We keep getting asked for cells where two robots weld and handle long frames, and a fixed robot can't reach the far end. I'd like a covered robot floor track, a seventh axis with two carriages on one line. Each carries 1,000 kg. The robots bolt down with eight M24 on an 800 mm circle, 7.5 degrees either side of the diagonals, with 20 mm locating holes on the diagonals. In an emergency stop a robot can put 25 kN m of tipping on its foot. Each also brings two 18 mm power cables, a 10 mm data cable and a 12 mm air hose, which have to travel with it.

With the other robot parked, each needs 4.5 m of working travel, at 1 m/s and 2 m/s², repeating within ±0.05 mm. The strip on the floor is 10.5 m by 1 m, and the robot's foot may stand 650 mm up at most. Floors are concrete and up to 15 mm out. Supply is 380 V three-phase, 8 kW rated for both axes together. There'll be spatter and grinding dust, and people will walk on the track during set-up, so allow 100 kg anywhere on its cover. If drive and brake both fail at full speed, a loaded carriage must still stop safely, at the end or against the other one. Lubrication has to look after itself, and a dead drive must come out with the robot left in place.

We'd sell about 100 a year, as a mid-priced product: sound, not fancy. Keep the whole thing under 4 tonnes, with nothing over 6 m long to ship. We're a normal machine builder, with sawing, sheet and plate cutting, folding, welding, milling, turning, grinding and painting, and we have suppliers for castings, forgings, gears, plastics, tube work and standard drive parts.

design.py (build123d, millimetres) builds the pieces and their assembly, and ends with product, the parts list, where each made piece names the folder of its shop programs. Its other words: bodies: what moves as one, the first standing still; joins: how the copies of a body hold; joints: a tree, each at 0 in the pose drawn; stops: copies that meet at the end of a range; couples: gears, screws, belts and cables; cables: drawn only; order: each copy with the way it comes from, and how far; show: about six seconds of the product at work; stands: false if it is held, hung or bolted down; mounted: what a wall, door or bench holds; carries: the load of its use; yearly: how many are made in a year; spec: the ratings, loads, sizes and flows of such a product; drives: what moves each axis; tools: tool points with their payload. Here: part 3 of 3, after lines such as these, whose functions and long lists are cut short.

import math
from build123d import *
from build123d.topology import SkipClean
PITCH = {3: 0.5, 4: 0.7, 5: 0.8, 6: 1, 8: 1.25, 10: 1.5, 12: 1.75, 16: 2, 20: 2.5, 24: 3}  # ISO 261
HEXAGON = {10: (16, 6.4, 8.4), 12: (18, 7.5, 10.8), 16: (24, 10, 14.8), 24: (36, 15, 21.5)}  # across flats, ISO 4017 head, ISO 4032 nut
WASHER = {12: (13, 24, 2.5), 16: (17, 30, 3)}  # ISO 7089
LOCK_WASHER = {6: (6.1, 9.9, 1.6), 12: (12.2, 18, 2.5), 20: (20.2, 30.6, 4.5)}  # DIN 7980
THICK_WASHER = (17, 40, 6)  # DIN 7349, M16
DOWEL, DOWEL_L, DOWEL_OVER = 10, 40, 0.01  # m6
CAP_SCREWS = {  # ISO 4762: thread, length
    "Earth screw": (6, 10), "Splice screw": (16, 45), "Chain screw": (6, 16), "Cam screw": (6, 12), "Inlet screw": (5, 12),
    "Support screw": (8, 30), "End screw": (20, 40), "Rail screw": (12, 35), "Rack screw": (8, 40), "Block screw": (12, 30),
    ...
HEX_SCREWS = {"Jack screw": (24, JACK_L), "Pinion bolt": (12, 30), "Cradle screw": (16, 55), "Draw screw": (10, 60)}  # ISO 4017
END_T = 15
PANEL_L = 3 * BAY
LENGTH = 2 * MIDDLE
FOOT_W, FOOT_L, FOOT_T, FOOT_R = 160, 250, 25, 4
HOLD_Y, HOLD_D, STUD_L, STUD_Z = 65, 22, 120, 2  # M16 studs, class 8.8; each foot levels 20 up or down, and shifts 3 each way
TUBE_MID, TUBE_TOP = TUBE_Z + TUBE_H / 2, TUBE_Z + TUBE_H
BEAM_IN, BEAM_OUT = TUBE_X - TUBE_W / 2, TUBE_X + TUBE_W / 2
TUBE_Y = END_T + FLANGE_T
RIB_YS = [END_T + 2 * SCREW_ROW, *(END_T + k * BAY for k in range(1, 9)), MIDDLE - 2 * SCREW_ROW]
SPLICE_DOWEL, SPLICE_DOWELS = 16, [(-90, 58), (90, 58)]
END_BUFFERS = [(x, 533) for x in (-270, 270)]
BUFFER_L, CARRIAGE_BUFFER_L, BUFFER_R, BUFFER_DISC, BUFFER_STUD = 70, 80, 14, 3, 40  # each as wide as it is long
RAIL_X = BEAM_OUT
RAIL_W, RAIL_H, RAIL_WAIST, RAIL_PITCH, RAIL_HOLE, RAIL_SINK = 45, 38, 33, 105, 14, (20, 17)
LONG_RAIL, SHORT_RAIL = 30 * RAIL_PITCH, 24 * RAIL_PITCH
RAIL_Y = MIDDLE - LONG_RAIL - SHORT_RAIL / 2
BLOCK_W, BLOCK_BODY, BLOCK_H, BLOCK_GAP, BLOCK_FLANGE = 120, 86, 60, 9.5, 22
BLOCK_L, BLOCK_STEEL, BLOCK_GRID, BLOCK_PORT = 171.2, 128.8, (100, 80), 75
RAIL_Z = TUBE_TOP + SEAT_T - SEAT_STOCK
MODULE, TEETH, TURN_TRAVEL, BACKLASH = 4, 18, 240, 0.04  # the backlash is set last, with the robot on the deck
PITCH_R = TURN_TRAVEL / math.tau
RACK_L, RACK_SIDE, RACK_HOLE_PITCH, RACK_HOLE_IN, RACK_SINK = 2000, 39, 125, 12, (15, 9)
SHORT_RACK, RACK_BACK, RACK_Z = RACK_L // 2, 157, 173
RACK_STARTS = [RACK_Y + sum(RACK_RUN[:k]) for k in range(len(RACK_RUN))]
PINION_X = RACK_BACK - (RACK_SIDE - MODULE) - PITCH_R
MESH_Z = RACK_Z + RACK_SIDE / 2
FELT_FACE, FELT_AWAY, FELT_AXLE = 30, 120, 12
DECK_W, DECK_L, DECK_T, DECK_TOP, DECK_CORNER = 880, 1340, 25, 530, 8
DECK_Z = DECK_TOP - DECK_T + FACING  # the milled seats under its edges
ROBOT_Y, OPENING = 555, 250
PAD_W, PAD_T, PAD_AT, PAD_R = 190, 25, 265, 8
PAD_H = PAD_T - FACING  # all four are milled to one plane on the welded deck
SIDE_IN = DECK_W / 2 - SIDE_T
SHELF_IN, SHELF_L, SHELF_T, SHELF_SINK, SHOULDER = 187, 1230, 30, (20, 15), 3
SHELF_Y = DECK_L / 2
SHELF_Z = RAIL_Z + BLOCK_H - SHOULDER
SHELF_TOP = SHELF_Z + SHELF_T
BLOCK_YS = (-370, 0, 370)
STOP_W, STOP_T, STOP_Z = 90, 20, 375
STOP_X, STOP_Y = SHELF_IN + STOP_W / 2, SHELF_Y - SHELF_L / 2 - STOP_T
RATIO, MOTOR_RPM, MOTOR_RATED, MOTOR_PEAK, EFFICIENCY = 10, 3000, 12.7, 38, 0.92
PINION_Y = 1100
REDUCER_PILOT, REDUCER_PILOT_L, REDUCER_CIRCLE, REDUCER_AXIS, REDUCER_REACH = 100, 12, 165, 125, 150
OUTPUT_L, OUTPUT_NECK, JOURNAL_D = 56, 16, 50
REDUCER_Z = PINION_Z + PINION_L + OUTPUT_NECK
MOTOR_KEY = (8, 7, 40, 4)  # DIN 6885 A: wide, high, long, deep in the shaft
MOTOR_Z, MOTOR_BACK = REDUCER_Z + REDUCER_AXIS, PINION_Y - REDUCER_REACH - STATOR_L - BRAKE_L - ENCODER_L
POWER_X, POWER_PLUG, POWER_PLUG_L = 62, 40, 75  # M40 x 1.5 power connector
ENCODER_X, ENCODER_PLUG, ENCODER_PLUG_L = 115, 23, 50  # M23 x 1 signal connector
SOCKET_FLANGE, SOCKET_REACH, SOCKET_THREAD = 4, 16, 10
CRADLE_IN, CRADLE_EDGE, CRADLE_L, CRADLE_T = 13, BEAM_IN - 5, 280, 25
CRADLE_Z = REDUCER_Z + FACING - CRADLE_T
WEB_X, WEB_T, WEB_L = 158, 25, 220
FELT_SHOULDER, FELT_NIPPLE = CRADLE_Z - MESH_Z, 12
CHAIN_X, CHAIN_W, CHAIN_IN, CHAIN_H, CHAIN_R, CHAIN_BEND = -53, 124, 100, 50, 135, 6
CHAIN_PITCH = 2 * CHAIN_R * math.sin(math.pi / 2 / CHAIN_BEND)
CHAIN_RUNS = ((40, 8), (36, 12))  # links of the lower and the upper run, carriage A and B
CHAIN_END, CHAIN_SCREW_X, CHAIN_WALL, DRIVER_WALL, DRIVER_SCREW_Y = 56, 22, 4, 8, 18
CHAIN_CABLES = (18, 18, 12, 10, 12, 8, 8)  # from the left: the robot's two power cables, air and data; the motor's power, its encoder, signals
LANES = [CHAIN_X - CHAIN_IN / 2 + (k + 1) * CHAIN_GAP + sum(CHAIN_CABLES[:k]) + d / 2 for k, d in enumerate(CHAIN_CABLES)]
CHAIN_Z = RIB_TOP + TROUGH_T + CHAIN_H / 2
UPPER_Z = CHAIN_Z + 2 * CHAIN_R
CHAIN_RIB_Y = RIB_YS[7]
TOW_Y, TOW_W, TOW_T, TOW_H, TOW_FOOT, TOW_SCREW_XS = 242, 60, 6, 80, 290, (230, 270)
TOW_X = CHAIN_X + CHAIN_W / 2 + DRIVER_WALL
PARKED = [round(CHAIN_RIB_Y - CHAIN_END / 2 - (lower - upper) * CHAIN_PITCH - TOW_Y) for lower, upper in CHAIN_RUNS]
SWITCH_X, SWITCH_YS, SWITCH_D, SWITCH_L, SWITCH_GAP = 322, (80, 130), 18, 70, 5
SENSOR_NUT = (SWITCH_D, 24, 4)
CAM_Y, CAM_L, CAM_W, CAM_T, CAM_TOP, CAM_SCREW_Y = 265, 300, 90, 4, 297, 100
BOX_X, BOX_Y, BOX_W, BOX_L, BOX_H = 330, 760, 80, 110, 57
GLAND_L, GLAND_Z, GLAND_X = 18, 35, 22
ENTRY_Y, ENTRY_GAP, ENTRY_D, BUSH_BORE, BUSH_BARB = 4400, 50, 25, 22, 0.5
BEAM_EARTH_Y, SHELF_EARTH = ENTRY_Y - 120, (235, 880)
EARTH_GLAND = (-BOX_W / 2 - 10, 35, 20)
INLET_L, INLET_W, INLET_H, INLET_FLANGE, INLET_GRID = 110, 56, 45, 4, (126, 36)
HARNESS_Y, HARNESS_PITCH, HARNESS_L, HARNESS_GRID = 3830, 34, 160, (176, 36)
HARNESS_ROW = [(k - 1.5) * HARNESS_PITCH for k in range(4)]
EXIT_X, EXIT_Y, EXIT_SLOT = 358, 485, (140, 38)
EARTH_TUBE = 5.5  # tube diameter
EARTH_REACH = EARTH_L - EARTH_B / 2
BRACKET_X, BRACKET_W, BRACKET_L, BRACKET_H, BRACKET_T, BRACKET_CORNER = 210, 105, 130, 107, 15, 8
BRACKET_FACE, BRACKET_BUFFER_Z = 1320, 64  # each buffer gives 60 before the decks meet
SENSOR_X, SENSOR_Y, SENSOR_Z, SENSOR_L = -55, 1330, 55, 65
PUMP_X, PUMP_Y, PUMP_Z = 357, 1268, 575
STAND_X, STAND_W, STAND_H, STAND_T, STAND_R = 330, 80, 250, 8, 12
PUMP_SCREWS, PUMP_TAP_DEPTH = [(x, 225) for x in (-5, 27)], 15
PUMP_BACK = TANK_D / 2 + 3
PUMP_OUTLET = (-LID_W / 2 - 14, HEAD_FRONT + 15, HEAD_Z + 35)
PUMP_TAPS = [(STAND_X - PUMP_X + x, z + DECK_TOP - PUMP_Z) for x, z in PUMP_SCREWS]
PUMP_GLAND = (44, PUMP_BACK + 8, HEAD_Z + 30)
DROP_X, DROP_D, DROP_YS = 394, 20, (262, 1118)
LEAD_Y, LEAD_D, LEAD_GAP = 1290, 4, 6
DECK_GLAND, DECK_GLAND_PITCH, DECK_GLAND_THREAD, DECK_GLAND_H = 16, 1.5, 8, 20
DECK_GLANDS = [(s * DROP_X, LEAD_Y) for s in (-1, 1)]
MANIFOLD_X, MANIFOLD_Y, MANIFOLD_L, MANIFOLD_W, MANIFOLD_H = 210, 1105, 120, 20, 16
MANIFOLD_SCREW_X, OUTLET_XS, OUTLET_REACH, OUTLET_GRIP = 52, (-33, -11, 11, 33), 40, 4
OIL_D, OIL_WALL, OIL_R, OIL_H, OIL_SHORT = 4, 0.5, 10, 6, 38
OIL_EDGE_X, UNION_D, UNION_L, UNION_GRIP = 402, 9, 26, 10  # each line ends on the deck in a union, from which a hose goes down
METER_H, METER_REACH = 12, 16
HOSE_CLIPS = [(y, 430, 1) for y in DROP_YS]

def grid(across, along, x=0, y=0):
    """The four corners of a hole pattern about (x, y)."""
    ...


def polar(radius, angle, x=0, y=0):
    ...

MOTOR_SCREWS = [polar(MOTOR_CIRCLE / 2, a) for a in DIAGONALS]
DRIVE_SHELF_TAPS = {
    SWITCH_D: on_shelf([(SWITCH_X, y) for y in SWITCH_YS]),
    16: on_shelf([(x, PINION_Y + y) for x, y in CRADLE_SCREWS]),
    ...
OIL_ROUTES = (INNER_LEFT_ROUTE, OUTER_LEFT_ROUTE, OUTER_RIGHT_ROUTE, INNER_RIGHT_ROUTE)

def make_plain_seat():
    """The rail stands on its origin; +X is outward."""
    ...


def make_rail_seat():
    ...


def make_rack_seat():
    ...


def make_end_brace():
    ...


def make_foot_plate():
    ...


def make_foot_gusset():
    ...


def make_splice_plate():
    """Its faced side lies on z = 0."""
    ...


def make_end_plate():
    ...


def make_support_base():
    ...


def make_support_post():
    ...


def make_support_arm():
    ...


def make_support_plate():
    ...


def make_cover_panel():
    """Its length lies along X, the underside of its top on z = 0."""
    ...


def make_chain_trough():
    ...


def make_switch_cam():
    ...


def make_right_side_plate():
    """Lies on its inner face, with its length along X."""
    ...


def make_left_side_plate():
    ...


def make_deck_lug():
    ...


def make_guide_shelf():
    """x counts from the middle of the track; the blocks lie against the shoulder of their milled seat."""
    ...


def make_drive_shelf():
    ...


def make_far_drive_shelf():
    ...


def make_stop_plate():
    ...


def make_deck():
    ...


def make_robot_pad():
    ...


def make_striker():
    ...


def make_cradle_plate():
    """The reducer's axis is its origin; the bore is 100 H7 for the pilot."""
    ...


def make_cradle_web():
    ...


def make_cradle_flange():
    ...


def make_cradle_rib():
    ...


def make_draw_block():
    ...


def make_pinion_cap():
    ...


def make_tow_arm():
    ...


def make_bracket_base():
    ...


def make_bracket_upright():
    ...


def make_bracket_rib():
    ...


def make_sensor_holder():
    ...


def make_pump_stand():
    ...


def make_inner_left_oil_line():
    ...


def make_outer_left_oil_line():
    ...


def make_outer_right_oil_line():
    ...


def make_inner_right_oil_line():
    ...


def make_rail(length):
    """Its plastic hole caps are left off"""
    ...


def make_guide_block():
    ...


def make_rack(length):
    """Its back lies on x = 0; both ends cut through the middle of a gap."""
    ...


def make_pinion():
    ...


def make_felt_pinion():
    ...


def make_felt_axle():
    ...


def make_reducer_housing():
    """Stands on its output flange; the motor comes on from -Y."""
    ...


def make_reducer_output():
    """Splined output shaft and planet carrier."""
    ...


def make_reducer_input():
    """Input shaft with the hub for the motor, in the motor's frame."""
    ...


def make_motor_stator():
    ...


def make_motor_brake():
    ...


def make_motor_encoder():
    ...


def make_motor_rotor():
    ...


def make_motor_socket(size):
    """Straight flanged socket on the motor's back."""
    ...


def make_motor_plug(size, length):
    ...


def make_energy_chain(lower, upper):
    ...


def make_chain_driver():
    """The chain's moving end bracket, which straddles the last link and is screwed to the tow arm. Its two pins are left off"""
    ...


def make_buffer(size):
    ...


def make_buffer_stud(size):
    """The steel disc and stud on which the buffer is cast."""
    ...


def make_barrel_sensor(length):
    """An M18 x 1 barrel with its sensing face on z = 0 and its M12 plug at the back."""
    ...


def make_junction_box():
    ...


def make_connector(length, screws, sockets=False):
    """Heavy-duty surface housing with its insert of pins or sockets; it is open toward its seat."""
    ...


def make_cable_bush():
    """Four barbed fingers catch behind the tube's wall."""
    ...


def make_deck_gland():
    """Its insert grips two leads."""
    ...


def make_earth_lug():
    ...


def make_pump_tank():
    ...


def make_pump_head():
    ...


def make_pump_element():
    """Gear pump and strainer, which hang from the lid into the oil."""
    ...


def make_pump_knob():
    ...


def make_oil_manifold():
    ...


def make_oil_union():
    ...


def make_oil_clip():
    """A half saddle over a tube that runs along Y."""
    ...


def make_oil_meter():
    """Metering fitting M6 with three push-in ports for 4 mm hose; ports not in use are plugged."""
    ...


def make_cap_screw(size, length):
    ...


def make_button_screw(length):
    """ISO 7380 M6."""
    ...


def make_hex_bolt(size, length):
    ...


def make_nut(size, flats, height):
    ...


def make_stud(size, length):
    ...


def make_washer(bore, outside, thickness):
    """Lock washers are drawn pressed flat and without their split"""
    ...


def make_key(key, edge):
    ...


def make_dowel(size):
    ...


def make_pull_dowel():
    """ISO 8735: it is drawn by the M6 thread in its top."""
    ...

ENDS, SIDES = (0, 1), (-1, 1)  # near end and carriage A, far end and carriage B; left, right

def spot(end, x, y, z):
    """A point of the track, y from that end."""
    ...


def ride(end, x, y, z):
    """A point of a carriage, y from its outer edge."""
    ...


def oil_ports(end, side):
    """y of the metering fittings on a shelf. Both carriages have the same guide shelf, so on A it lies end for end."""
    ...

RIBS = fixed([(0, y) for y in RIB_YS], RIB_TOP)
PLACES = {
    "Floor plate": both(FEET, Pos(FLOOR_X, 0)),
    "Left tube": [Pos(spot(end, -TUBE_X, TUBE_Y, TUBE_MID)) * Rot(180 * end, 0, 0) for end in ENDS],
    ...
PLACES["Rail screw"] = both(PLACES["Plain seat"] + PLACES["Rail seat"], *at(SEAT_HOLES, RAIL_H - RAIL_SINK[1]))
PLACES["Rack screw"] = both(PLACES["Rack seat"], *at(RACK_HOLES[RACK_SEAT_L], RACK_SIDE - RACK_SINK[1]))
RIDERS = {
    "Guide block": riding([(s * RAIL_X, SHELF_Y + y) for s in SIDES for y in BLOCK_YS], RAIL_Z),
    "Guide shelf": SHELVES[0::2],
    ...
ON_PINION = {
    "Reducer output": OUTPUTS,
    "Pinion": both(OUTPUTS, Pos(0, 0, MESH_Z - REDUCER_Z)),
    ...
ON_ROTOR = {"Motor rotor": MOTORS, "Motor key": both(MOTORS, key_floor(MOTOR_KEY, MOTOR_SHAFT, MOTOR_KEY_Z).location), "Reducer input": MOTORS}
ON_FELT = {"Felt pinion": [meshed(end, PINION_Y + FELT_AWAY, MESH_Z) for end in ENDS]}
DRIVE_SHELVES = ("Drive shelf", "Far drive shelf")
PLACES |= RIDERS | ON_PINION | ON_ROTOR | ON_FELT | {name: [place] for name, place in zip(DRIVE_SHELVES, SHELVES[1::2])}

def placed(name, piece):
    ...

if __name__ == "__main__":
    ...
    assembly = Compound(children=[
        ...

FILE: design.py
        *placed("End brace", make_end_brace()),  # End brace
        *placed("Foot plate", make_foot_plate()),  # Foot plate
        *placed("Foot gusset", make_foot_gusset()),  # Foot gusset
        *placed("Rail seat", make_rail_seat()),  # Rail seat
        *placed("Plain seat", make_plain_seat()),  # Plain seat
        *placed("Rack seat", make_rack_seat()),  # Rack seat
        *placed("Jack screw", make_hex_bolt(*HEX_SCREWS["Jack screw"])),  # Jack screw
        *placed("Jack nut", make_nut(24, *HEXAGON[24][::2])),  # Jack nut
        *placed("Foot washer", make_washer(*THICK_WASHER)),  # Foot washer
        *placed("Foot stud", make_stud(16, STUD_L)),  # Foot stud
        *placed("Foot nut", make_nut(16, *HEXAGON[16][::2])),  # Foot nut
        *placed("Splice plate", make_splice_plate()),  # Splice plate
        *placed("Splice screw", make_cap_screw(*CAP_SCREWS["Splice screw"])),  # Splice screw
        *placed("Splice dowel", make_dowel(SPLICE_DOWEL)),  # Splice dowel
        *placed("Long rail", make_rail(LONG_RAIL)),  # Long rail
        *placed("Short rail", make_rail(SHORT_RAIL)),  # Short rail
        *placed("Chain trough", make_chain_trough()),  # Chain trough
        *placed("Trough screw", make_button_screw(10)),  # Trough screw
        *placed("Energy chain A", make_energy_chain(*CHAIN_RUNS[0])),  # Energy chain A
        *placed("Energy chain B", make_energy_chain(*CHAIN_RUNS[1])),  # Energy chain B
        *placed("Chain screw", make_cap_screw(*CAP_SCREWS["Chain screw"])),  # Chain screw
        *placed("Switch cam", make_switch_cam()),  # Switch cam
        *placed("Cam screw", make_cap_screw(*CAP_SCREWS["Cam screw"])),  # Cam screw
        *placed("Inlet connector", make_connector(INLET_L, INLET_GRID)),  # Inlet connector
        *placed("Robot inlet", make_connector(HARNESS_L, HARNESS_GRID)),  # Robot inlet
        *placed("Inlet screw", make_cap_screw(*CAP_SCREWS["Inlet screw"])),  # Inlet screw
        *placed("Cable bush", make_cable_bush()),  # Cable bush
        *placed("Earth lug", make_earth_lug()),  # Earth lug
        *placed("Earth washer", make_washer(*LOCK_WASHER[6])),  # Earth washer
        *placed("Earth screw", make_cap_screw(*CAP_SCREWS["Earth screw"])),  # Earth screw
        *placed("Support base", make_support_base()),  # Support base
        *placed("Support post", make_support_post()),  # Support post
        *placed("Support arm", make_support_arm()),  # Support arm
        *placed("Support plate", make_support_plate()),  # Support plate
        *placed("Support screw", make_cap_screw(*CAP_SCREWS["Support screw"])),  # Support screw
        *placed("Cover panel", make_cover_panel()),  # Cover panel
        *placed("Cover screw", make_button_screw(10)),  # Cover screw
        *placed("End plate", make_end_plate()),  # End plate
        *placed("End washer", make_washer(*LOCK_WASHER[20])),  # End washer
        *placed("End screw", make_cap_screw(*CAP_SCREWS["End screw"])),  # End screw
        *placed("Buffer", make_buffer(BUFFER_L)),  # Buffer
        *placed("Buffer stud", make_buffer_stud(BUFFER_L)),  # Buffer stud
        *placed("Buffer washer", make_washer(*WASHER[12])),  # Buffer washer
        *placed("Buffer nut", make_nut(12, *HEXAGON[12][::2])),  # Buffer nut
        *placed("Rail screw", make_cap_screw(*CAP_SCREWS["Rail screw"])),  # Rail screw
        *placed("Rack", make_rack(RACK_L)),  # Rack
        *placed("Short rack", make_rack(SHORT_RACK)),  # Short rack
        *placed("Rack screw", make_cap_screw(*CAP_SCREWS["Rack screw"])),  # Rack screw
        *placed("Guide block", make_guide_block()),  # Guide block
        *placed("Guide shelf", make_guide_shelf()),  # Guide shelf
        *placed("Drive shelf", make_drive_shelf()),  # Drive shelf
        *placed("Far drive shelf", make_far_drive_shelf()),  # Far drive shelf
        *placed("Stop plate", make_stop_plate()),  # Stop plate
        *placed("Right side plate", make_right_side_plate()),  # Right side plate
        *placed("Left side plate", make_left_side_plate()),  # Left side plate
        *placed("Deck lug", make_deck_lug()),  # Deck lug
        *placed("Lead clip", make_oil_clip()),  # Lead clip
        *placed("Lead clip screw", make_cap_screw(*CAP_SCREWS["Lead clip screw"])),  # Lead clip screw
        *placed("Block screw", make_cap_screw(*CAP_SCREWS["Block screw"])),  # Block screw
        *placed("Robot outlet", make_connector(HARNESS_L, HARNESS_GRID, sockets=True)),  # Robot outlet
        *placed("Outlet screw", make_cap_screw(*CAP_SCREWS["Outlet screw"])),  # Outlet screw
        *placed("Carriage buffer", make_buffer(CARRIAGE_BUFFER_L)),  # Carriage buffer
        *placed("Carriage buffer stud", make_buffer_stud(CARRIAGE_BUFFER_L)),  # Carriage buffer stud
        *placed("Carriage buffer washer", make_washer(*WASHER[12])),  # Carriage buffer washer
        *placed("Carriage buffer nut", make_nut(12, *HEXAGON[12][::2])),  # Carriage buffer nut
        *placed("Oil meter", make_oil_meter()),  # Oil meter
        *placed("Cradle plate", make_cradle_plate()),  # Cradle plate
        *placed("Cradle web", make_cradle_web()),  # Cradle web
        *placed("Cradle flange", make_cradle_flange()),  # Cradle flange
        *placed("Cradle rib", make_cradle_rib()),  # Cradle rib
        *placed("Cradle washer", make_washer(*WASHER[16])),  # Cradle washer
        *placed("Cradle screw", make_hex_bolt(*HEX_SCREWS["Cradle screw"])),  # Cradle screw
        *placed("Draw block", make_draw_block()),  # Draw block
        *placed("Draw block screw", make_cap_screw(*CAP_SCREWS["Draw block screw"])),  # Draw block screw
        *placed("Draw screw", make_hex_bolt(*HEX_SCREWS["Draw screw"])),  # Draw screw
        *placed("Draw nut", make_nut(10, *HEXAGON[10][::2])),  # Draw nut
        *placed("Reducer housing", make_reducer_housing()),  # Reducer housing
        *placed("Reducer screw", make_cap_screw(*CAP_SCREWS["Reducer screw"])),  # Reducer screw
        *placed("Motor stator", make_motor_stator()),  # Motor stator
        *placed("Motor brake", make_motor_brake()),  # Motor brake
        *placed("Motor encoder", make_motor_encoder()),  # Motor encoder
        *placed("Motor socket", make_motor_socket(POWER_PLUG)),  # Motor socket
        *placed("Motor plug", make_motor_plug(POWER_PLUG, POWER_PLUG_L)),  # Motor plug
        *placed("Encoder socket", make_motor_socket(ENCODER_PLUG)),  # Encoder socket
        *placed("Encoder plug", make_motor_plug(ENCODER_PLUG, ENCODER_PLUG_L)),  # Encoder plug
        *placed("Motor screw", make_cap_screw(*CAP_SCREWS["Motor screw"])),  # Motor screw
        *placed("Felt axle", make_felt_axle()),  # Felt axle
        *placed("Tow arm", make_tow_arm()),  # Tow arm
        *placed("Tow screw", make_cap_screw(*CAP_SCREWS["Tow screw"])),  # Tow screw
        *placed("Chain driver", make_chain_driver()),  # Chain driver
        *placed("Driver screw", make_cap_screw(*CAP_SCREWS["Driver screw"])),  # Driver screw
        *placed("Proximity switch", make_barrel_sensor(SWITCH_L)),  # Proximity switch
        *placed("Switch nut", make_nut(*SENSOR_NUT)),  # Switch nut
        *placed("Junction box", make_junction_box()),  # Junction box
        *placed("Box screw", make_cap_screw(*CAP_SCREWS["Box screw"])),  # Box screw
        *placed("Deck", make_deck()),  # Deck
        *placed("Robot pad", make_robot_pad()),  # Robot pad
        *placed("Striker", make_striker()),  # Striker
        *placed("Deck screw", make_cap_screw(*CAP_SCREWS["Deck screw"])),  # Deck screw
        *placed("Deck dowel", make_pull_dowel()),  # Deck dowel
        *placed("Accessory screw", make_cap_screw(*CAP_SCREWS["Accessory screw"])),  # Accessory screw
        *placed("Bracket base", make_bracket_base()),  # Bracket base
        *placed("Bracket upright", make_bracket_upright()),  # Bracket upright
        *placed("Bracket rib", make_bracket_rib()),  # Bracket rib
        *placed("Bracket screw", make_cap_screw(*CAP_SCREWS["Bracket screw"])),  # Bracket screw
        *placed("Sensor holder", make_sensor_holder()),  # Sensor holder
        *placed("Holder screw", make_cap_screw(*CAP_SCREWS["Holder screw"])),  # Holder screw
        *placed("Distance sensor", make_barrel_sensor(SENSOR_L)),  # Distance sensor
        *placed("Sensor nut", make_nut(*SENSOR_NUT)),  # Sensor nut
        *placed("Pump stand", make_pump_stand()),  # Pump stand
        *placed("Stand screw", make_cap_screw(*CAP_SCREWS["Stand screw"])),  # Stand screw
        *placed("Pump head", make_pump_head()),  # Pump head
        *placed("Pump tank", make_pump_tank()),  # Pump tank
        *placed("Pump element", make_pump_element()),  # Pump element
        *placed("Pump knob", make_pump_knob()),  # Pump knob
        *placed("Pump screw", make_cap_screw(*CAP_SCREWS["Pump screw"])),  # Pump screw
        *placed("Oil manifold", make_oil_manifold()),  # Oil manifold
        *placed("Manifold screw", make_cap_screw(*CAP_SCREWS["Manifold screw"])),  # Manifold screw
        *placed("Inner left oil line", make_inner_left_oil_line()),  # Inner left oil line
        *placed("Outer left oil line", make_outer_left_oil_line()),  # Outer left oil line
        *placed("Outer right oil line", make_outer_right_oil_line()),  # Outer right oil line
        *placed("Inner right oil line", make_inner_right_oil_line()),  # Inner right oil line
        *placed("Oil union", make_oil_union()),  # Oil union
        *placed("Deck gland", make_deck_gland()),  # Deck gland
        *placed("Oil clip", make_oil_clip()),  # Oil clip
        *placed("Clip screw", make_cap_screw(*CAP_SCREWS["Clip screw"])),  # Clip screw
        *placed("Reducer output", make_reducer_output()),  # Reducer output
        *placed("Pinion", make_pinion()),  # Pinion
        *placed("Pinion cap", make_pinion_cap()),  # Pinion cap
        *placed("Pinion washer", make_washer(*LOCK_WASHER[12])),  # Pinion washer
        *placed("Pinion bolt", make_hex_bolt(*HEX_SCREWS["Pinion bolt"])),  # Pinion bolt
        *placed("Motor rotor", make_motor_rotor()),  # Motor rotor
        *placed("Motor key", make_key(MOTOR_KEY, 0.3)),  # Motor key
        *placed("Reducer input", make_reducer_input()),  # Reducer input
        *placed("Felt pinion", make_felt_pinion()),  # Felt pinion
    ])


# ---------------------------------------------------------------- product
def every(name):
    return [f"{name}-{k + 1}" for k in range(len(PLACES[name]))]


def share(name, k, of=2):
    """The k-th of equal shares of a piece's copies: by default, those of one end or carriage."""
    count = len(PLACES[name]) // of
    return every(name)[k * count:(k + 1) * count]


def one(name, k):
    return f"{name}-{k + 1}"


def made(finish, *names, material="mild steel S235"):
    return {name: {"folder": name.lower().replace(" ", "_"), "material": material, "finish": finish} for name in names}


def bought(name, material, finish, grams, *threads):
    return {"bought": name, "material": material, "finish": finish, "grams": grams, **({"threads": list(threads)} if threads else {})}


def thread(size, start, end, male=False, pitch=None):
    return {"male": male, "d": size, "pitch": pitch or PITCH[size], "from": list(start), "to": list(end)}


GREY, BLACK, BLACKENED, ZINC = "#cbccc8 paint", "#1d1e20 paint", "blackened steel", "zinc steel"
GUIDE = "profile rail and carriage 45, long flanged, 94.5 kN, rails cut to length with matched joints"
REDUCER = "right-angle planetary reducer 140, 10:1, 3 arcmin, 450 N m rated and 800 N m peak, taper roller bearings for 13 kN at the pinion, splined shaft"
MOTOR = "AC servo motor 130 flange, 380 V 4 kW 3000 rpm, with 24 V brake, absolute encoder and PTC thermal protector"
FELT = "felt lubricating pinion, module 4, 18 teeth, with axle M10 and metering nipple"
CHAIN = "steel energy chain 100 x 34 inside, R135, 54 links, self-supporting over 5 m, with end brackets, dividers and strain-relief combs"
BUFFER = "cellular polyurethane buffer 70 x 70, 460 J, 18 kN, with stud M12"
CARRIAGE_BUFFER = "cellular polyurethane buffer 80 x 80, 800 J, 31 kN, with stud M12"
RACK = "helical rack module 4 x {}, induction hardened and ground, grade 6"
HARNESS = "heavy-duty modular connector in surface housing, {}: 24 x 500 V 20 A, 24 signal contacts, earth and one air port"
PUMP = "electric lubrication pump 24 V 30 W, 1.5 l tank, with level switch"
OIL_LINES = ("Inner left oil line", "Outer left oil line", "Outer right oil line", "Inner right oil line")
CLIP_PIECE = bought("tube clip 4 mm, one hole M4", "steel", ZINC, 5)
S355 = "structural steel S355"
SENSOR_NUT_PIECE = bought("sensor lock nut M18 x 1", "brass", "nickel", 8, thread(SWITCH_D, (0, 0, 0), (0, 0, SENSOR_NUT[2]), pitch=1))

PIECES = {
    **made(GREY, "Left tube", "Right tube", "Cross rib", "Foot plate", "Foot gusset", "Rail seat", "Plain seat", "Rack seat", "Splice plate"),
    **made(GREY, "End flange", "End cheek", "End brace", "End plate", material=S355),
    **made(GREY, "Support base", "Support post", "Support arm", "Support plate", "Switch cam", "Tow arm", "Pump stand", "Sensor holder"),
    **made(GREY, "Guide shelf", *DRIVE_SHELVES, "Stop plate", "Right side plate", "Left side plate", "Deck lug", "Deck", "Striker", material=S355),
    **made(GREY, "Cradle plate", "Cradle web", "Cradle flange", "Cradle rib"),
    **made("#d3d0ca paint", "Cover panel", material="steel DC01"),
    **made(ZINC, "Chain trough", material="galvanised steel DX51D"),
    **made("#8a8048 paint", "Robot pad"),  # amber rust-preventing lacquer on bright steel
    **made(BLACK, "Floor plate"),
    **made(BLACK, "Bracket base", "Bracket upright", "Bracket rib", material=S355),
    **made(BLACKENED, "Draw block", "Pinion cap", material="steel C45"),
    **made("copper", *OIL_LINES, material="copper"),
    **{name: {"bought": f"ISO4762 M{size}x{length}", "finish": BLACKENED} for name, (size, length) in CAP_SCREWS.items()},
    **{name: {"bought": f"ISO4017 M{size}x{length}", "finish": BLACKENED} for name, (size, length) in HEX_SCREWS.items()},
    "Jack nut": {"bought": "ISO4032 M24", "finish": BLACKENED},
    "Draw nut": {"bought": "ISO4032 M10", "finish": BLACKENED},
    "Cover screw": {"bought": "ISO7380 M6x10", "finish": BLACKENED},
    "Trough screw": {"bought": "ISO7380 M6x10", "finish": ZINC},
    "Foot washer": bought("thick washer DIN 7349 M16, 17 x 40 x 6", "steel", BLACKENED, 48),
    "Foot stud": {"bought": f"ROD M16x{STUD_L}", "finish": BLACKENED},
    "Foot nut": {"bought": "ISO4032 M16", "finish": BLACKENED},
    "End washer": bought("spring lock washer M20, DIN 7980, square section", "spring steel", BLACKENED, 13),
    "Pinion washer": bought("spring lock washer M12, DIN 7980, square section", "spring steel", BLACKENED, 2.4),
    "Earth washer": bought("spring lock washer M6, DIN 7980, square section", "spring steel", ZINC, 0.5),
    "Earth lug": bought("bare ring terminal 6 mm2, M6", "copper, tinned", "tin", 2.1),
    "Cradle washer": {"bought": "ISO7089 M16", "finish": BLACKENED},
    **{f"{name} washer": {"bought": "ISO7089 M12", "finish": ZINC} for name in ("Buffer", "Carriage buffer")},
    **{f"{name} nut": {"bought": "ISO4032 M12", "finish": ZINC} for name in ("Buffer", "Carriage buffer")},
    "Splice dowel": {"bought": f"ISO2338 {SPLICE_DOWEL}x{DOWEL_L}"},
    "Deck dowel": bought("dowel pin with pulling thread, ISO 8735, 10 m6 x 40", "steel", "ground steel", 21),
    "Long rail": bought(GUIDE, "bearing steel", "ground steel", 32800),
    "Short rail": bought(GUIDE, "bearing steel", "ground steel", 26200),
    "Guide block": bought(GUIDE, "bearing steel", "ground steel", 3690, *(thread(12, (*p, BLOCK_H), (*p, BLOCK_H - BLOCK_FLANGE)) for p in grid(*BLOCK_GRID))),
    "Rack": bought(RACK.format(RACK_L), "steel C45", "ground steel", 20800),
    "Short rack": bought(RACK.format(SHORT_RACK), "steel C45", "ground steel", 10400),
    "Pinion": bought("helical pinion module 4, 18 teeth, splined bore DIN 5480 N40 matched to its shaft, case-hardened and ground", "case-hardening steel 16MnCr5", "ground steel", 1300),

    "Motor key": bought("parallel key DIN6885 A 8 x 7 x 40, steel C45", "steel C45", "steel", 17),
    "Felt pinion": bought(FELT, "felt", "white felt", 60),
    "Felt axle": bought(FELT, "steel", ZINC, 80, thread(10, (0, 0, FELT_SHOULDER), (0, 0, FELT_SHOULDER + CRADLE_T), True)),
    "Reducer housing": bought(REDUCER, "steel", "#8d9296 paint", 17500,
                              *(thread(8, (x, -REDUCER_REACH, REDUCER_AXIS + z), (x, 20 - REDUCER_REACH, REDUCER_AXIS + z)) for x, z in MOTOR_SCREWS)),
    "Reducer output": bought(REDUCER, "alloy steel 42CrMo4", "ground steel", 3600, thread(12, (0, 0, -OUTPUT_NECK - OUTPUT_L), (0, 0, 28 - OUTPUT_NECK - OUTPUT_L))),
    "Reducer input": bought(REDUCER, "alloy steel 42CrMo4", "ground steel", 2300),
    "Motor stator": bought(MOTOR, "aluminium", BLACK, 9000),
    "Motor rotor": bought(MOTOR, "steel", "ground steel", 4500),
    "Motor brake": bought(MOTOR, "steel", BLACK, 2300),
    "Motor encoder": bought(MOTOR, "aluminium", BLACK, 500),
    "Motor socket": bought(MOTOR, "zinc", "nickel", 200, thread(POWER_PLUG, (0, 0, SOCKET_REACH), (0, 0, SOCKET_REACH + SOCKET_THREAD), True, 1.5)),
    "Motor plug": bought("keyed circular power plug M40, 630 V 70 A, with earth and brake contacts", "zinc", "nickel", 380, thread(POWER_PLUG, (0, 0, 0), (0, 0, SOCKET_THREAD), pitch=1.5)),
    "Encoder socket": bought(MOTOR, "zinc", "nickel", 60, thread(ENCODER_PLUG, (0, 0, SOCKET_REACH), (0, 0, SOCKET_REACH + SOCKET_THREAD), True, 1)),
    "Encoder plug": bought("keyed circular signal plug M23, 17 poles, 60 V 7 A", "zinc", "nickel", 100, thread(ENCODER_PLUG, (0, 0, 0), (0, 0, SOCKET_THREAD), pitch=1)),
    "Energy chain A": bought(CHAIN, "steel", ZINC, 17000),
    "Energy chain B": bought(CHAIN, "steel", ZINC, 17000),
    "Chain driver": bought(CHAIN, "steel", ZINC, 820, *(thread(6, (TOW_X - CHAIN_X, s * DRIVER_SCREW_Y, 0), (CHAIN_W / 2 + 0.5, s * DRIVER_SCREW_Y, 0)) for s in SIDES)),
    "Inlet connector": bought("heavy-duty connector in surface housing, 500 V 40 A power and 24 signal contacts with earth", "aluminium", "#8d9296 paint", 420),
    "Robot inlet": bought(HARNESS.format("pins"), "aluminium", "#8d9296 paint", 620),
    "Robot outlet": bought(HARNESS.format("sockets"), "aluminium", "#8d9296 paint", 700),
    "Cable bush": bought("snap-in cable bush 25 x 22, for a wall of 8", "PA6", "black plastic", 2),
    "Deck gland": bought("cable gland M16 x 1.5 with insert for two 4 mm leads", "brass", "nickel", 35, thread(DECK_GLAND, (0, 0, 0), (0, 0, -DECK_GLAND_THREAD), True, DECK_GLAND_PITCH)),
    "Junction box": bought("sealed junction box 110 x 80 x 57 with terminals and six glands", "aluminium", "#8d9296 paint", 550),
    "Proximity switch": bought("inductive proximity switch M18, 8 mm, 24 V, with M12 plug", "brass", "nickel", 60, thread(SWITCH_D, (0, 0, 0), (0, 0, SWITCH_L - 10), True, 1)),
    "Distance sensor": bought("ultrasonic distance sensor M18, 2 m, 20 degree cone, 24 V, with multiplex input and 5-pole M12 plug", "PBT-GF30", "black plastic", 30, thread(SWITCH_D, (0, 0, 0), (0, 0, SENSOR_L - 10), True, 1)),
    "Switch nut": SENSOR_NUT_PIECE,
    "Sensor nut": SENSOR_NUT_PIECE,
    "Buffer": bought(BUFFER, "polyurethane foam", "#c8382f plastic", 135),
    "Buffer stud": bought(BUFFER, "steel", ZINC, 125, thread(12, (0, 0, 0), (0, 0, -BUFFER_STUD), True)),
    "Carriage buffer": bought(CARRIAGE_BUFFER, "polyurethane foam", "#c8382f plastic", 200),
    "Carriage buffer stud": bought(CARRIAGE_BUFFER, "steel", ZINC, 150, thread(12, (0, 0, 0), (0, 0, -BUFFER_STUD), True)),
    "Pump head": bought(PUMP, "aluminium", "#d19c22 paint", 1800, *(thread(6, (x, PUMP_BACK, z), (x, PUMP_BACK - PUMP_TAP_DEPTH, z)) for x, z in PUMP_TAPS)),
    "Pump tank": bought(PUMP, "PA12", "#565342 plastic", 260),
    "Pump element": bought(PUMP, "steel", "#3a3424 paint", 700),
    "Pump knob": bought(PUMP, "PA6", "black plastic", 10),
    "Oil manifold": bought("oil distributor, four outlets with 4 mm compression olives", "brass", "#a08c6c paint", 340),
    "Oil clip": CLIP_PIECE,
    "Lead clip": CLIP_PIECE,
    "Oil union": bought("straight union 4 mm, compression olive to push-in", "brass", "nickel", 10),
    "Oil meter": bought("oil metering fitting M6, push-in ports 4 mm", "brass", "nickel", 25, thread(6, (0, 0, 0), (0, 0, -7), True)),
}
PIECES["Foot plate"]["threads"] = [thread(24, (0, 0, 0), (0, 0, FOOT_T))]
PIECES["Deck"]["threads"] = [thread(DECK_GLAND, (*p, 0), (*p, DECK_T), pitch=DECK_GLAND_PITCH) for p in DECK_GLANDS]
for shelf, hand in zip(DRIVE_SHELVES, (1, -1)):
    PIECES[shelf]["threads"] = [thread(SWITCH_D, (x, hand * y, 0), (x, hand * y, SHELF_T), pitch=1) for x, y in DRIVE_SHELF_TAPS[SWITCH_D]]


def welds(end):
    """MAG fillet welds, or bevel welds ground flush where another piece lies close. The seats are stitched along both edges;
    under each rail the seam runs unbroken and fills the tube's corner. The beads are not drawn"""
    tubes = one("Left tube", end), one("Right tube", end)
    pairs = [(piece, tube) for tube in tubes for piece in [*share("Cross rib", end), one("End flange", end), one("Splice plate", end)]]
    pairs += [(seat, tubes[side]) for side, name in ((0, "Plain seat"), (1, "Rail seat"), (1, "Rack seat")) for seat in share(name, end)]
    for side, tube in enumerate(tubes):
        k, plate, shelf = 2 * end + side, side_plate(end, side), side_shelf(end, side)
        pairs += [(piece, tube) for name in ("Foot plate", "Foot gusset", "End cheek", "End brace") for piece in share(name, k, 4)]
        pairs += [(one(name, k), one("End flange", end)) for name in ("End cheek", "End brace")]
        pairs += [(shelf, plate), (one("Stop plate", k), shelf), *((lug, plate) for lug in share("Deck lug", k, 4))]
    pairs += [(piece, share("Foot plate", end)[k // 2]) for k, piece in enumerate(share("Foot gusset", end))]
    pairs += [pair for name in ("Support base", "Support arm") for pair in zip(share(name, end), share("Support post", end))]
    pairs += zip(share("Support plate", end), share("Support arm", end))
    pairs += [(piece, one("Deck", end)) for piece in [*share("Robot pad", end), one("Striker", end)]]
    pairs += [(piece, one("Cradle web", end)) for name in ("Cradle plate", "Cradle flange", "Cradle rib") for piece in share(name, end)]
    pairs += [(rib, one("Cradle plate", end)) for rib in share("Cradle rib", end)]
    pairs += zip(share("Bracket upright", end), share("Bracket base", end))
    pairs += [(rib, share(name, end)[k // 2]) for k, rib in enumerate(share("Bracket rib", end)) for name in ("Bracket base", "Bracket upright")]
    return [[a, b, "weld"] for a, b in pairs]


def side_plate(end, side):
    """B is turned end for end, so its plates change sides."""
    return one(("Left side plate", "Right side plate")[side != end], end)


def side_shelf(end, side):
    return one(DRIVE_SHELVES[end], 0) if side else one("Guide shelf", end)


def grips(end):
    clipped = [OIL_LINES[k] for k in (1, 0, 1, 2, 3, 2)]
    return [
        *([one(name, end), one("Oil manifold", end), "crimp"] for name in OIL_LINES),
        *([one(name, end), fitting, "crimp"] for name, fitting in zip(OIL_LINES, share("Oil union", end))),
        *([clip, one(name, end), "clamp"] for clip, name in zip(share("Oil clip", end), clipped)),
        *([pin, side_plate(end, 1), "press"] for pin in share("Deck dowel", end)),
        *([pin, one("Splice plate", end), "press"] for pin in share("Splice dowel", end)),
        # The pinion goes onto its spline at 130 C, and is drawn against the shoulder while it cools.
        [one("Pinion", end), one("Reducer output", end), "press"],
        *([bush, one("Left tube", end), "snap"] for wall in (0, 2) for bush in share("Cable bush", wall + end, 4)),
    ]


# Travel: from the buffers at its own end to those of the other carriage, parked at the far end.
# From top speed a loaded carriage brings 1.43 kJ, rotor included. With no help from drive or brake, four buffers take 2.5 kJ at either end,
# and four take 3.2 kJ between the carriages, which bring 2.86 kJ head-on. The blocks stay on the rails through the buffers' stroke.
# The home switch meets its cam 250 before the end buffers and the overtravel switch 200 before; the controller's limits lie inside these.
CARRIAGES = ("carriage A", "carriage B")
BUFFER_FACE = END_T + BUFFER_L
STROKE = LENGTH - 2 * (BUFFER_FACE + BRACKET_FACE + CARRIAGE_BUFFER_L)
HOME = [BUFFER_FACE - PARKED[0], PARKED[1] - BUFFER_FACE]
AWAY = [HOME[0] + STROKE, HOME[1] - STROKE]
THRUST = RATIO * EFFICIENCY / PITCH_R * 1000  # N for each N m of the motor
PAYLOAD = 1000  # at 2 m/s2 it asks 4.2 kN of the drive; the motor's peak puts 350 N m through the reducer
TIPPING = 25_000  # N m from the robot in an emergency stop, an estimate; a block then takes up to 29 kN and 1.1 kN m of roll, of 136 kN and 2.6 kN m static
BUFFER_FORCE, CARRIAGE_BUFFER_FORCE, TREAD_LOAD = 18_000, 31_000, 1000
EARTH_POINT = ("Earth lug", "Earth washer", "Earth screw")  # half of their copies ride


def joints(end):
    name, letter = CARRIAGES[end], "AB"[end]

    def hinge(body, y, z, axis):
        return {"name": f"{body} {letter}", "type": "hinge", "on": name, "moves": f"{body} {letter}", "at": ride(end, PINION_X, y, z), "axis": axis}

    return [
        {"name": name, "type": "slide", "on": "track", "moves": name, "at": ride(end, 0, SHELF_Y, RAIL_Z + RAIL_H), "axis": [0, 1, 0],
         "range": sorted([HOME[end], AWAY[end]]), "after": {CARRIAGES[1 - end]: HOME[1 - end]}},
        hinge("pinion", PINION_Y, MESH_Z, [0, 0, 1]),
        hinge("felt", PINION_Y + FELT_AWAY, MESH_Z, [0, 0, 1]),
        hinge("rotor", PINION_Y - REDUCER_REACH, REDUCER_Z + REDUCER_AXIS, [0, 1, 0]),
    ]


def couples(end):
    name, letter = CARRIAGES[end], "AB"[end]

    def rack(y):
        return one("Rack", int(ride(end, 0, y, 0)[1] - RACK_STARTS[1]) // RACK_L)

    return [
        {"follows": f"pinion {letter}", "drive": name, "ratio": -360 / TURN_TRAVEL, "between": [one("Pinion", end), rack(PINION_Y)]},
        {"follows": f"felt {letter}", "drive": name, "ratio": -360 / TURN_TRAVEL, "between": [one("Felt pinion", end), rack(PINION_Y + FELT_AWAY)]},
        {"follows": f"rotor {letter}", "drive": f"pinion {letter}", "ratio": RATIO, "between": [one("Reducer input", end), one("Reducer output", end)], "unit": True},
    ]


# Order of assembly. Foot studs, felt axles, and all screws and nuts that ride on the carriages are set with thread locker.
ABOVE, BELOW, RIGHT, LEFT = [0, 0, 1], [0, 0, -1], [1, 0, 0], [-1, 0, 0]


def put(copies, way=ABOVE, travel=600):
    return {"put": [copies] if isinstance(copies, str) else list(copies), "from": way, "travel": travel}


def group(name, steps, *path):
    """What is built aside, and then its way in."""
    return [{"group": name, "steps": steps}, {"put": ["@" + name], "path": list(path)} if path else put("@" + name)]


def inward(end, length=1):
    return [0, -length if end else length, 0]


def foot_steps(end, names, lift):
    """What stands on the feet comes in from the side, under the seats."""
    return [{"put": share(name, 2 * end + k, 4), "path": [[0, 0, lift], [150 * s, 0, 0]]} for name in names for k, s in enumerate(SIDES)]


def section_steps(end):
    sides = [(2 * end, LEFT), (2 * end + 1, RIGHT)]
    return group(f"beam section {end + 1}", [
        put(one("Left tube", end)), put(share("Cross rib", end), RIGHT), put(one("Right tube", end), RIGHT), put(one("End flange", end), inward(end, -1)),
        put(one("Splice plate", end), inward(end)),
        *(put(one("End cheek", k), way) for k, way in sides), put(share("End brace", end)),
        put(share("Foot plate", end), BELOW),
        *(put(share("Foot gusset", k, 4), way) for k, way in sides),
        *(put(seat) for name in ("Rack seat", "Rail seat", "Plain seat") for seat in share(name, end)),
        *foot_steps(end, ("Jack nut", "Jack screw"), 83),
    ])


def drive_steps(end):
    """For service, cover and deck may stay: a spanner reaches the cradle's screws under the skirt, from the carriage's inner end.
    With the next panel and support off, the drive slides out that way along its seat."""
    letter = "AB"[end]

    def mine(*names):
        return [copy for name in names for copy in share(name, end)]

    unit = mine("Motor stator", "Motor rotor", "Motor brake", "Motor encoder", "Motor socket", "Encoder socket")
    return group(f"drive {letter}", [
        *(put(mine(name)) for name in ("Cradle plate", "Cradle web", "Cradle rib", "Cradle flange")),
        put(mine("Reducer housing", "Reducer output", "Reducer input")), put(mine("Reducer screw")),
        *group(f"motor {letter}", [put(unit), put(mine("Motor key"), LEFT if end else RIGHT)], inward(end, -200)), put(mine("Motor screw"), inward(end, -1)),
        *(put(mine(name), BELOW) for name in ("Pinion", "Pinion cap", "Pinion washer", "Pinion bolt")),
        put(mine("Felt axle", "Felt pinion"), BELOW),
        *(put(mine(name), RIGHT) for name in ("Draw nut", "Draw block", "Draw screw")),
    ], [-3 * MODULE, 0, 0], [0, 0, 600])


def running_gear_steps(end):
    letter, steps = "AB"[end], []
    for k in (2, 1, 0):  # the blocks go in between end flange and rail, and are pushed along
        way = PARKED[end] + SHELF_Y + BLOCK_YS[k] - (RAIL_Y - BLOCK_L / 2 - 2)
        steps.append({"put": share("Guide block", end)[k::3], "path": [inward(end, -way), [0, 0, 400]]})
    for side, way in enumerate((RIGHT, LEFT)):
        k = 2 * end + side
        clips = slice(len(HOSE_CLIPS), None) if side else slice(len(HOSE_CLIPS))
        steps += group(f"side {letter}{side + 1}", [
            put(side_plate(end, side)), put(side_shelf(end, side), way), put(one("Stop plate", k), inward(end, -1)), put(share("Deck lug", k, 4), way),
            *(put(share(name, end)[clips], way) for name in ("Lead clip", "Lead clip screw")),
            *(put(share(name, end), BELOW) for name in ("Robot outlet", "Outlet screw") if side),
        ])
    return [
        *steps, put(share("Block screw", end)), *buffer_steps("Carriage buffer", 2 * end, inward(end, -1)), put(share("Oil meter", end)), *drive_steps(end),
        *(put(share(name, end)) for name in ("Draw block screw", "Cradle washer", "Cradle screw", "Proximity switch", "Switch nut", "Junction box", "Box screw")),
        *(put(one(name, 2 + end)) for name in EARTH_POINT),
        *({"put": share(name, end), "path": [inward(end, -20), [0, 0, 300]]} for name in ("Motor plug", "Encoder plug")),
        put([f"Energy chain {letter}-1", one("Chain driver", end)]),
        *(put(share(name, end)) for name in ("Chain screw", "Tow arm", "Tow screw")), put(share("Driver screw", end), RIGHT, 50),
    ]


def cover_steps():
    """Each panel is lowered between the carriages and slid to its place."""
    steps = [step for k in range(len(RIBS)) for step in group(f"support {k + 1}", [put(one(name, k)) for name in ("Support base", "Support post", "Support arm", "Support plate")])]
    steps.append(put(every("Support screw")))
    steps += [{"put": [one("Cover panel", k)], "path": [[0, 0, 2], [0, (2 - k) * PANEL_L, 0], [0, 0, 400]]} for k in (0, 1, 5, 4, 3)]
    return [*steps, put(one("Cover panel", 2)), put(every("Cover screw"))]


def deck_steps(end):
    """The deck is doweled and screwed to the drive side; the guide side's screws are tightened last, after a run along the rails."""
    letter, outward = "AB"[end], inward(end, -1)
    steps = group(f"deck {letter}", [put(share(name, end)) for name in ("Deck", "Robot pad", "Striker")])
    steps += [put(share(name, end)) for name in ("Deck dowel", "Deck screw", "Accessory screw", "Deck gland", "Oil manifold", "Manifold screw")]
    for k in (0, 3, 1, 2):
        steps += group(f"oil line {letter}{k + 1}", [put(one(OIL_LINES[k], end)), put(share("Oil union", end)[k], inward(end, OIL_ROUTES[k][-1][1] - OIL_ROUTES[k][-2][1] > 0 or -1), 30)], inward(end, -OUTLET_GRIP - 0.5), [0, 0, 300])
    steps += [put(share(name, end)) for name in ("Oil clip", "Clip screw", "Pump stand", "Stand screw")]
    steps += [put([copy for name in ("Pump head", "Pump tank", "Pump element", "Pump knob") for copy in share(name, end)]), put(share("Pump screw", end), inward(0), 100)]
    for k in (2 * end, 2 * end + 1):
        steps += group(f"buffer bracket {k + 1}", [put(share(name, k, 4)) for name in ("Bracket base", "Bracket upright", "Bracket rib")])
    near_nut, far_nut = share("Sensor nut", end)
    return [
        *steps, put(share("Bracket screw", end)), *buffer_steps("Carriage buffer", 2 * end + 1, inward(end)),
        put(share("Sensor holder", end)), put(share("Holder screw", end)),
        put(share("Distance sensor", end), outward, 100), put(near_nut, outward, 100), put(far_nut, inward(end), 100),
    ]


def buffer_steps(name, pair, way):
    """A pair of buffers comes from the way they face, their washers and nuts from behind."""
    def copies(part=""):
        return every(name + part)[2 * pair:2 * pair + 2]

    return [put(copies() + copies(" stud"), way, 50), *(put(copies(part), [-v for v in way], 50) for part in (" washer", " nut"))]


def end_steps(end):
    return [*(put(share(name, end), inward(end, -1), 100) for name in ("End plate", "End washer", "End screw")), *buffer_steps("Buffer", end, inward(end))]


ORDER = [
    put(every("Floor plate")), put(every("Foot stud")), *section_steps(0), *section_steps(1),
    put(every("Splice dowel"), inward(1), 50), *(put(share("Splice screw", end), inward(end, -1), 50) for end in ENDS),
    *(step for end in ENDS for step in foot_steps(end, ("Foot washer", "Foot nut"), 50)),
    *({"put": share(name, 0), "path": [[30, 0, 0], [0, 0, 400]]} for name in ("Cable bush", *EARTH_POINT)), put(share("Cable bush", 1), LEFT),
    *(put(copy) for name in ("Long rail", "Short rail", "Rack", "Short rack", "Chain trough") for copy in every(name)),
    *(put(every(name)) for name in ("Rail screw", "Rack screw", "Trough screw")),
    put(every("Switch cam"), RIGHT), put(every("Cam screw"), RIGHT),
    *(put(every(name), LEFT) for name in ("Inlet connector", "Robot inlet", "Inlet screw")),
    *running_gear_steps(0), *running_gear_steps(1), *cover_steps(), *deck_steps(0), *deck_steps(1), *end_steps(0), *end_steps(1),
]


# Cables and hoses
def laid(body, corners, radius):
    """Points and headings of a run that is straight between its corners and rounded at each."""
    points = [Vector(corner) for corner in corners]
    ways = [(b - a).normalized() for a, b in zip(points, points[1:])]
    run = [(points[0], ways[0])]
    for corner, before, after in zip(points[1:], ways, ways[1:]):
        back = radius * math.tan(math.radians(before.get_angle(after) / 2))
        run += [(corner - before * back, before), (corner + after * back, after)]
    return [[body, [round(v, 2) for v in point], [round(v, 4) for v in way]] for point, way in [*run, (points[-1], ways[-1])]]


def chain_cable(end, lane, finish, entry, onward):
    """From an inlet connector through the tube and the chain, and on over the carriage."""
    d, x, start = CHAIN_CABLES[lane], LANES[lane], CHAIN_RIB_Y - CHAIN_END
    bend, radius = start - CHAIN_RUNS[end][0] * CHAIN_PITCH, max(3.5 * d, 45)
    lying = [(x, y, CHAIN_Z - 15) for y in (entry - 130, CHAIN_RIB_Y + 140) if entry > RIB_YS[8]]
    lower = [(-BEAM_OUT - 15, entry, TUBE_MID), (x, entry, TUBE_MID), *lying, (x, CHAIN_RIB_Y + 40, CHAIN_Z), (x, bend, CHAIN_Z)]
    through = laid("track", [spot(end, *p) for p in lower], radius)
    for k in range(CHAIN_BEND):
        angle = -90 - 180 * (k + 0.5) / CHAIN_BEND
        y, z = polar(CHAIN_R - 3, angle, bend, CHAIN_Z + CHAIN_R)
        along, up = polar(1, angle - 90)
        through.append(["track", spot(end, x, y, z), [0, inward(end, along)[1], up]])
    through.append(["track", spot(end, x, bend, UPPER_Z), inward(end)])
    return {"d": d, "finish": finish, "through": through + laid(CARRIAGES[end], [ride(end, *p) for p in [(x, TOW_Y - CHAIN_END / 2, UPPER_Z), *onward(x)]], radius)}


def cables(end):
    def lead(d, finish, *corners):
        return {"d": d, "finish": finish, "through": laid(CARRIAGES[end], [ride(end, *p) for p in corners], 3.5 * d)}

    def to_outlet(y):
        return lambda x: [(x, y, UPPER_Z), (EXIT_X, y, UPPER_Z), (EXIT_X, y, SHELF_Z - 15)]

    def to_plug(plug_x, length, fan):
        return lambda x: [(x, TOW_Y + fan, UPPER_Z), (plug_x, EXIT_Y - 45, MOTOR_Z), (plug_x, MOTOR_BACK - SOCKET_REACH - length, MOTOR_Z)]

    def to_box(x):
        return [(x, TOW_Y + 75, UPPER_Z), (WEB_X + 10, EXIT_Y - 75, gland_z), (WEB_X + 10, BOX_Y, gland_z), (BOX_X - BOX_W / 2 - GLAND_L, BOX_Y, gland_z)]

    turn, gland_z, gland_y, low, top = inward(end)[1], SHELF_TOP + GLAND_Z, BOX_L / 2 + GLAND_L, SHELF_TOP + METER_H, CAM_TOP + SWITCH_GAP + SWITCH_L
    robot = ("black rubber", "black rubber", "blue plastic", "violet rubber")
    runs = [
        *(chain_cable(end, lane, finish, HARNESS_Y + y, to_outlet(EXIT_Y - y)) for lane, (finish, y) in enumerate(zip(robot, HARNESS_ROW))),
        chain_cable(end, 4, "orange rubber", ENTRY_Y - ENTRY_GAP / 2 + 2.5, to_plug(POWER_X, POWER_PLUG_L, 90)),
        chain_cable(end, 5, "green rubber", ENTRY_Y + ENTRY_GAP / 2 - 4.5, to_plug(ENCODER_X, ENCODER_PLUG_L, 82)),
        chain_cable(end, 6, "grey rubber", ENTRY_Y + ENTRY_GAP / 2 + 4.5, to_box),
    ]
    lying, out, high = SHELF_TOP + LEAD_D / 2, BOX_Y - gland_y, top + 48
    for s, y in zip((1, -1), SWITCH_YS):  # along the side plate, past the robot's cables
        x, lane = BOX_X + s * GLAND_X, SIDE_IN - 15 + s * LEAD_GAP / 2
        runs.append(lead(LEAD_D, "black rubber", (x, out, gland_z), (x, out - 25, gland_z), (x + 8, out - 60, lying), (lane, out - 110 + 12 * s, lying), (lane, y + 90, lying),
                         (SWITCH_X + 38, y + 45, lying), (SWITCH_X + 34, y, high), (SWITCH_X, y, high), (SWITCH_X, y, top)))

    def on_pump(x, y, z):
        return PUMP_X + x, PUMP_Y + turn * y, PUMP_Z + z

    def to_deck(x, y, z):
        lane = BOX_X + GLAND_X + (x - BOX_X) / 4
        return [(x, BOX_Y + gland_y, gland_z), (x, BOX_Y + gland_y + 30, gland_z), (lane, BOX_Y + 200, lying), (lane, y, lying), (DROP_X, y, lying), (DROP_X, y, z)]

    x, y, z = on_pump(*PUMP_GLAND)
    behind, under = y + turn * 15, DECK_TOP + DECK_GLAND_H + 15
    runs.append(lead(LEAD_D, "black rubber", *to_deck(BOX_X - turn * GLAND_X, LEAD_Y + turn * LEAD_GAP / 2, under), (x, behind, under), (x, behind, z), (x, y, z)))
    sensor_x, sensor_y, y, flat = turn * SENSOR_X, SENSOR_Y + 20 - SENSOR_L, LEAD_Y - turn * LEAD_GAP / 2, DECK_TOP + LEAD_D / 2
    runs.append(lead(LEAD_D, "grey rubber", *to_deck(BOX_X + turn * GLAND_X, y, under), (STAND_X, y, under), (BRACKET_X + 62, BRACKET_FACE + 5, flat), (BRACKET_X - 70, BRACKET_FACE + 5, flat),
                     (sensor_x + 45, sensor_y - 20, flat), (sensor_x, sensor_y - 20, DECK_TOP + SENSOR_Z), (sensor_x, sensor_y, DECK_TOP + SENSOR_Z)))

    # Earth: inlet connector to beam, junction box to carriage
    wire, entry, wall = "#9bc53d plastic", ENTRY_Y - ENTRY_GAP / 2 - 7, EARTH_TUBE / 2 - BEAM_IN
    corners = [(-BEAM_OUT - 15, entry), (18 - BEAM_IN, entry), (18 - BEAM_IN, entry - 25), (wall, entry - 48), (wall, BEAM_EARTH_Y + EARTH_REACH)]
    runs.append({"d": LEAD_D, "finish": wire, "through": laid("track", [spot(end, *p, TUBE_MID) for p in corners], 3.5 * LEAD_D)})
    x, y, z = BOX_X + EARTH_GLAND[0], BOX_Y + turn * EARTH_GLAND[1], SHELF_TOP + EARTH_GLAND[2]
    (lug_x, lug_y), barrel = SHELF_EARTH, SHELF_TOP + EARTH_TUBE / 2
    runs.append(lead(LEAD_D, wire, (x, y, z), (lug_x, y, z), (lug_x, lug_y - 2 * EARTH_REACH, barrel), (lug_x, lug_y - EARTH_REACH, barrel)))

    # Oil: pump to distributor; each copper line to a metering fitting, and on to the middle block and the felt pinion
    hose = "white plastic"
    x, y, z = on_pump(*PUMP_OUTLET)
    inlet_x, inlet_z = turn * MANIFOLD_X + MANIFOLD_L / 2 + 10, DECK_TOP + MANIFOLD_H / 2
    runs.append(lead(6, hose, (x, y, z), (x - 28, y, z), (x + 5, PUMP_Y - 70, DECK_TOP + 110), (x + 10, PUMP_Y - 80, inlet_z), (x + 45, MANIFOLD_Y, inlet_z), (inlet_x, MANIFOLD_Y, inlet_z)))
    for s in SIDES:
        first, middle, last = oil_ports(end, s)
        for drop, port, back in zip(DROP_YS, (first, last), (1, -1)):
            down = [(s * OIL_EDGE_X, drop + back * (OIL_SHORT - UNION_L + 2 * UNION_GRIP), DECK_TOP + OIL_H), (s * OIL_EDGE_X, drop, DECK_TOP + OIL_H), (s * DROP_X, drop, DECK_Z - 7)]
            runs.append(lead(4, hose, *down, (s * DROP_X, drop, low), (s * (DROP_X - 30), drop, low), (s * (DROP_X - 30), port, low), (s * (RAIL_X + METER_REACH), port, low)))
        runs.append(lead(4, hose, (s * RAIL_X, first + METER_REACH, low), (s * RAIL_X, middle - METER_REACH, low)))
    felt_y, x, over = PINION_Y + FELT_AWAY, WEB_X + WEB_T / 2, low + 30
    runs.append(lead(4, hose, (RAIL_X, last - METER_REACH, low), (RAIL_X, last - 50, low), (x, last - 50, low), (x, last, over), (x, felt_y, over), (PINION_X, felt_y, over),
                     (PINION_X, felt_y, CRADLE_Z + CRADLE_T + FELT_NIPPLE)))
    return runs


product = {
    "name": "Covered robot floor track with two carriages",
    "yearly": 100,
    "pieces": PIECES,
    "bodies": {
        "track": every("Floor plate"),
        **{f"{body} {'AB'[end]}": [copy for name in names for copy in share(name, end)] + (body == "carriage") * [side_shelf(end, 1), *(one(name, 2 + end) for name in EARTH_POINT)]
           for end in ENDS for body, names in (("carriage", RIDERS), ("pinion", ON_PINION), ("felt", ON_FELT), ("rotor", ON_ROTOR))},
    },
    "joins": [join for end in ENDS for join in welds(end) + grips(end)],
    "joints": joints(0) + joints(1),
    "stops": [
        *({"joint": CARRIAGES[end], "at": HOME[end], "between": [one("Striker", end), one("Buffer", 2 * end)]} for end in ENDS),
        *({"joint": CARRIAGES[end], "at": AWAY[end], "between": ["Carriage buffer-3", "Carriage buffer-8"]} for end in ENDS),
    ],
    "couples": couples(0) + couples(1),
    "drives": [{"joint": CARRIAGES[end], "by": [one("Motor stator", end), one("Motor rotor", end)], "rated": round(MOTOR_RATED * THRUST), "peak": round(MOTOR_PEAK * THRUST),
                "speed": MOTOR_RPM / 60 / RATIO * TURN_TRAVEL, "brake": True} for end in ENDS],
    "tools": [{"on": one("Deck", end), "at": ride(end, 0, ROBOT_Y, DECK_TOP + PAD_H), "payload_kg": PAYLOAD} for end in ENDS],
    # Supplies come from the cabinet, which is left out, through one inlet connector for each carriage:
    #   380 V three-phase from the carriage's servo amplifier, 12 A rated and 36 A for 3 s, behind a 20 A breaker, with earth: orange cable 4G2.5 + 2 x 1, to the motor's M40 plug.
    #   24 V 1 A from the amplifier's brake output: the pair in the orange cable, to the brake.
    #   5 V 0.2 A from the amplifier's encoder port: green cable, to the absolute encoder's M23 plug; it also carries the winding's PTC.
    #   24 V from the PLC's supply, fused at 2 A: grey cable, to the junction box; from there 4 mm leads to the home switch (PLC input), to the oil pump (PLC output, 1.3 A),
    #   and to the overtravel switch and the distance sensor, which both open the stop circuit. The sensor's cone takes in the other deck and its brackets; it trips at 900 mm.
    #   The two distance sensors face each other, so two PLC outputs fire them in turn, 30 ms apart: a core of each grey cable, on through the sensor's lead to its multiplex input, pin 5.
    #   Earth: from the connector to a screw of its own on each beam section, and by a core of the grey cable to one on each carriage; their faces are bare.
    #   The cabinet's two-channel stop circuit (category 1) halts both drives at peak torque, into their braking resistors; after 0.3 s it drops both brakes and takes torque off both amplifiers.
    # Each robot is fed from its own controller, by way of the robot inlet, the chain and the robot outlet: two black cables 12G2.5 for its motors (400 V, 20 A a core),
    # a violet one for resolvers, brakes and data (24 V), and a blue hose for air. The robot's own short lead goes on from the outlet, round the side plate to its foot.
    # Cables are drawn in from the carriage; their crimped contacts pass the bushes and click into the inlets.
    "cables": cables(0) + cables(1),
    "order": ORDER,
    "show": [
        {"move": {"carriage A": 2000, "carriage B": 1400}, "seconds": 2.2},
        {"move": {"carriage A": 3400, "carriage B": 600}, "seconds": 1.8},
        {"move": {"carriage A": 0, "carriage B": -2800}, "seconds": 3.4},
    ],
    "carries": [*({"on": share("Robot pad", end), "newtons": round(9.81 * PAYLOAD)} for end in ENDS), {"on": ["Cover panel-3"], "newtons": TREAD_LOAD}],
    # It is anchored on site, with anchors that don't come with it, and runs only inside a fenced robot cell.
    "stands": False,
    "mounted": every("Floor plate"),
    "spec": {
        "size": [DECK_W, LENGTH + 2 * (BUFFER_STUD - END_T), None], "grams": 3_200_000, "volts": 380, "watts": 8000,
        "loads": [
            {"on": "End plate-1", "newtons": BUFFER_FORCE, "way": [0, -1, 0], "at": [END_BUFFERS[0][0], END_T, END_BUFFERS[0][1]]},
            {"on": "Bracket upright-1", "newtons": CARRIAGE_BUFFER_FORCE, "way": [0, -1, 0], "at": ride(0, -BRACKET_X, BRACKET_FACE, DECK_TOP + BRACKET_BUFFER_Z)},
            {"on": "Stop plate-1", "newtons": CARRIAGE_BUFFER_FORCE, "way": [0, 1, 0], "at": ride(0, -STOP_X, STOP_Y, STOP_Z)},
            {"on": "End flange-1", "newtons": CARRIAGE_BUFFER_FORCE, "way": [0, -1, 0], "at": [-STOP_X, TUBE_Y, STOP_Z]},
            {"on": "Robot pad-1", "newtons": round((1000 * TIPPING / PAD_AT + 9.81 * PAYLOAD) / 4), "way": BELOW, "at": ride(0, PAD_AT, ROBOT_Y + PAD_AT, DECK_TOP + PAD_H)},
        ],
    },
}
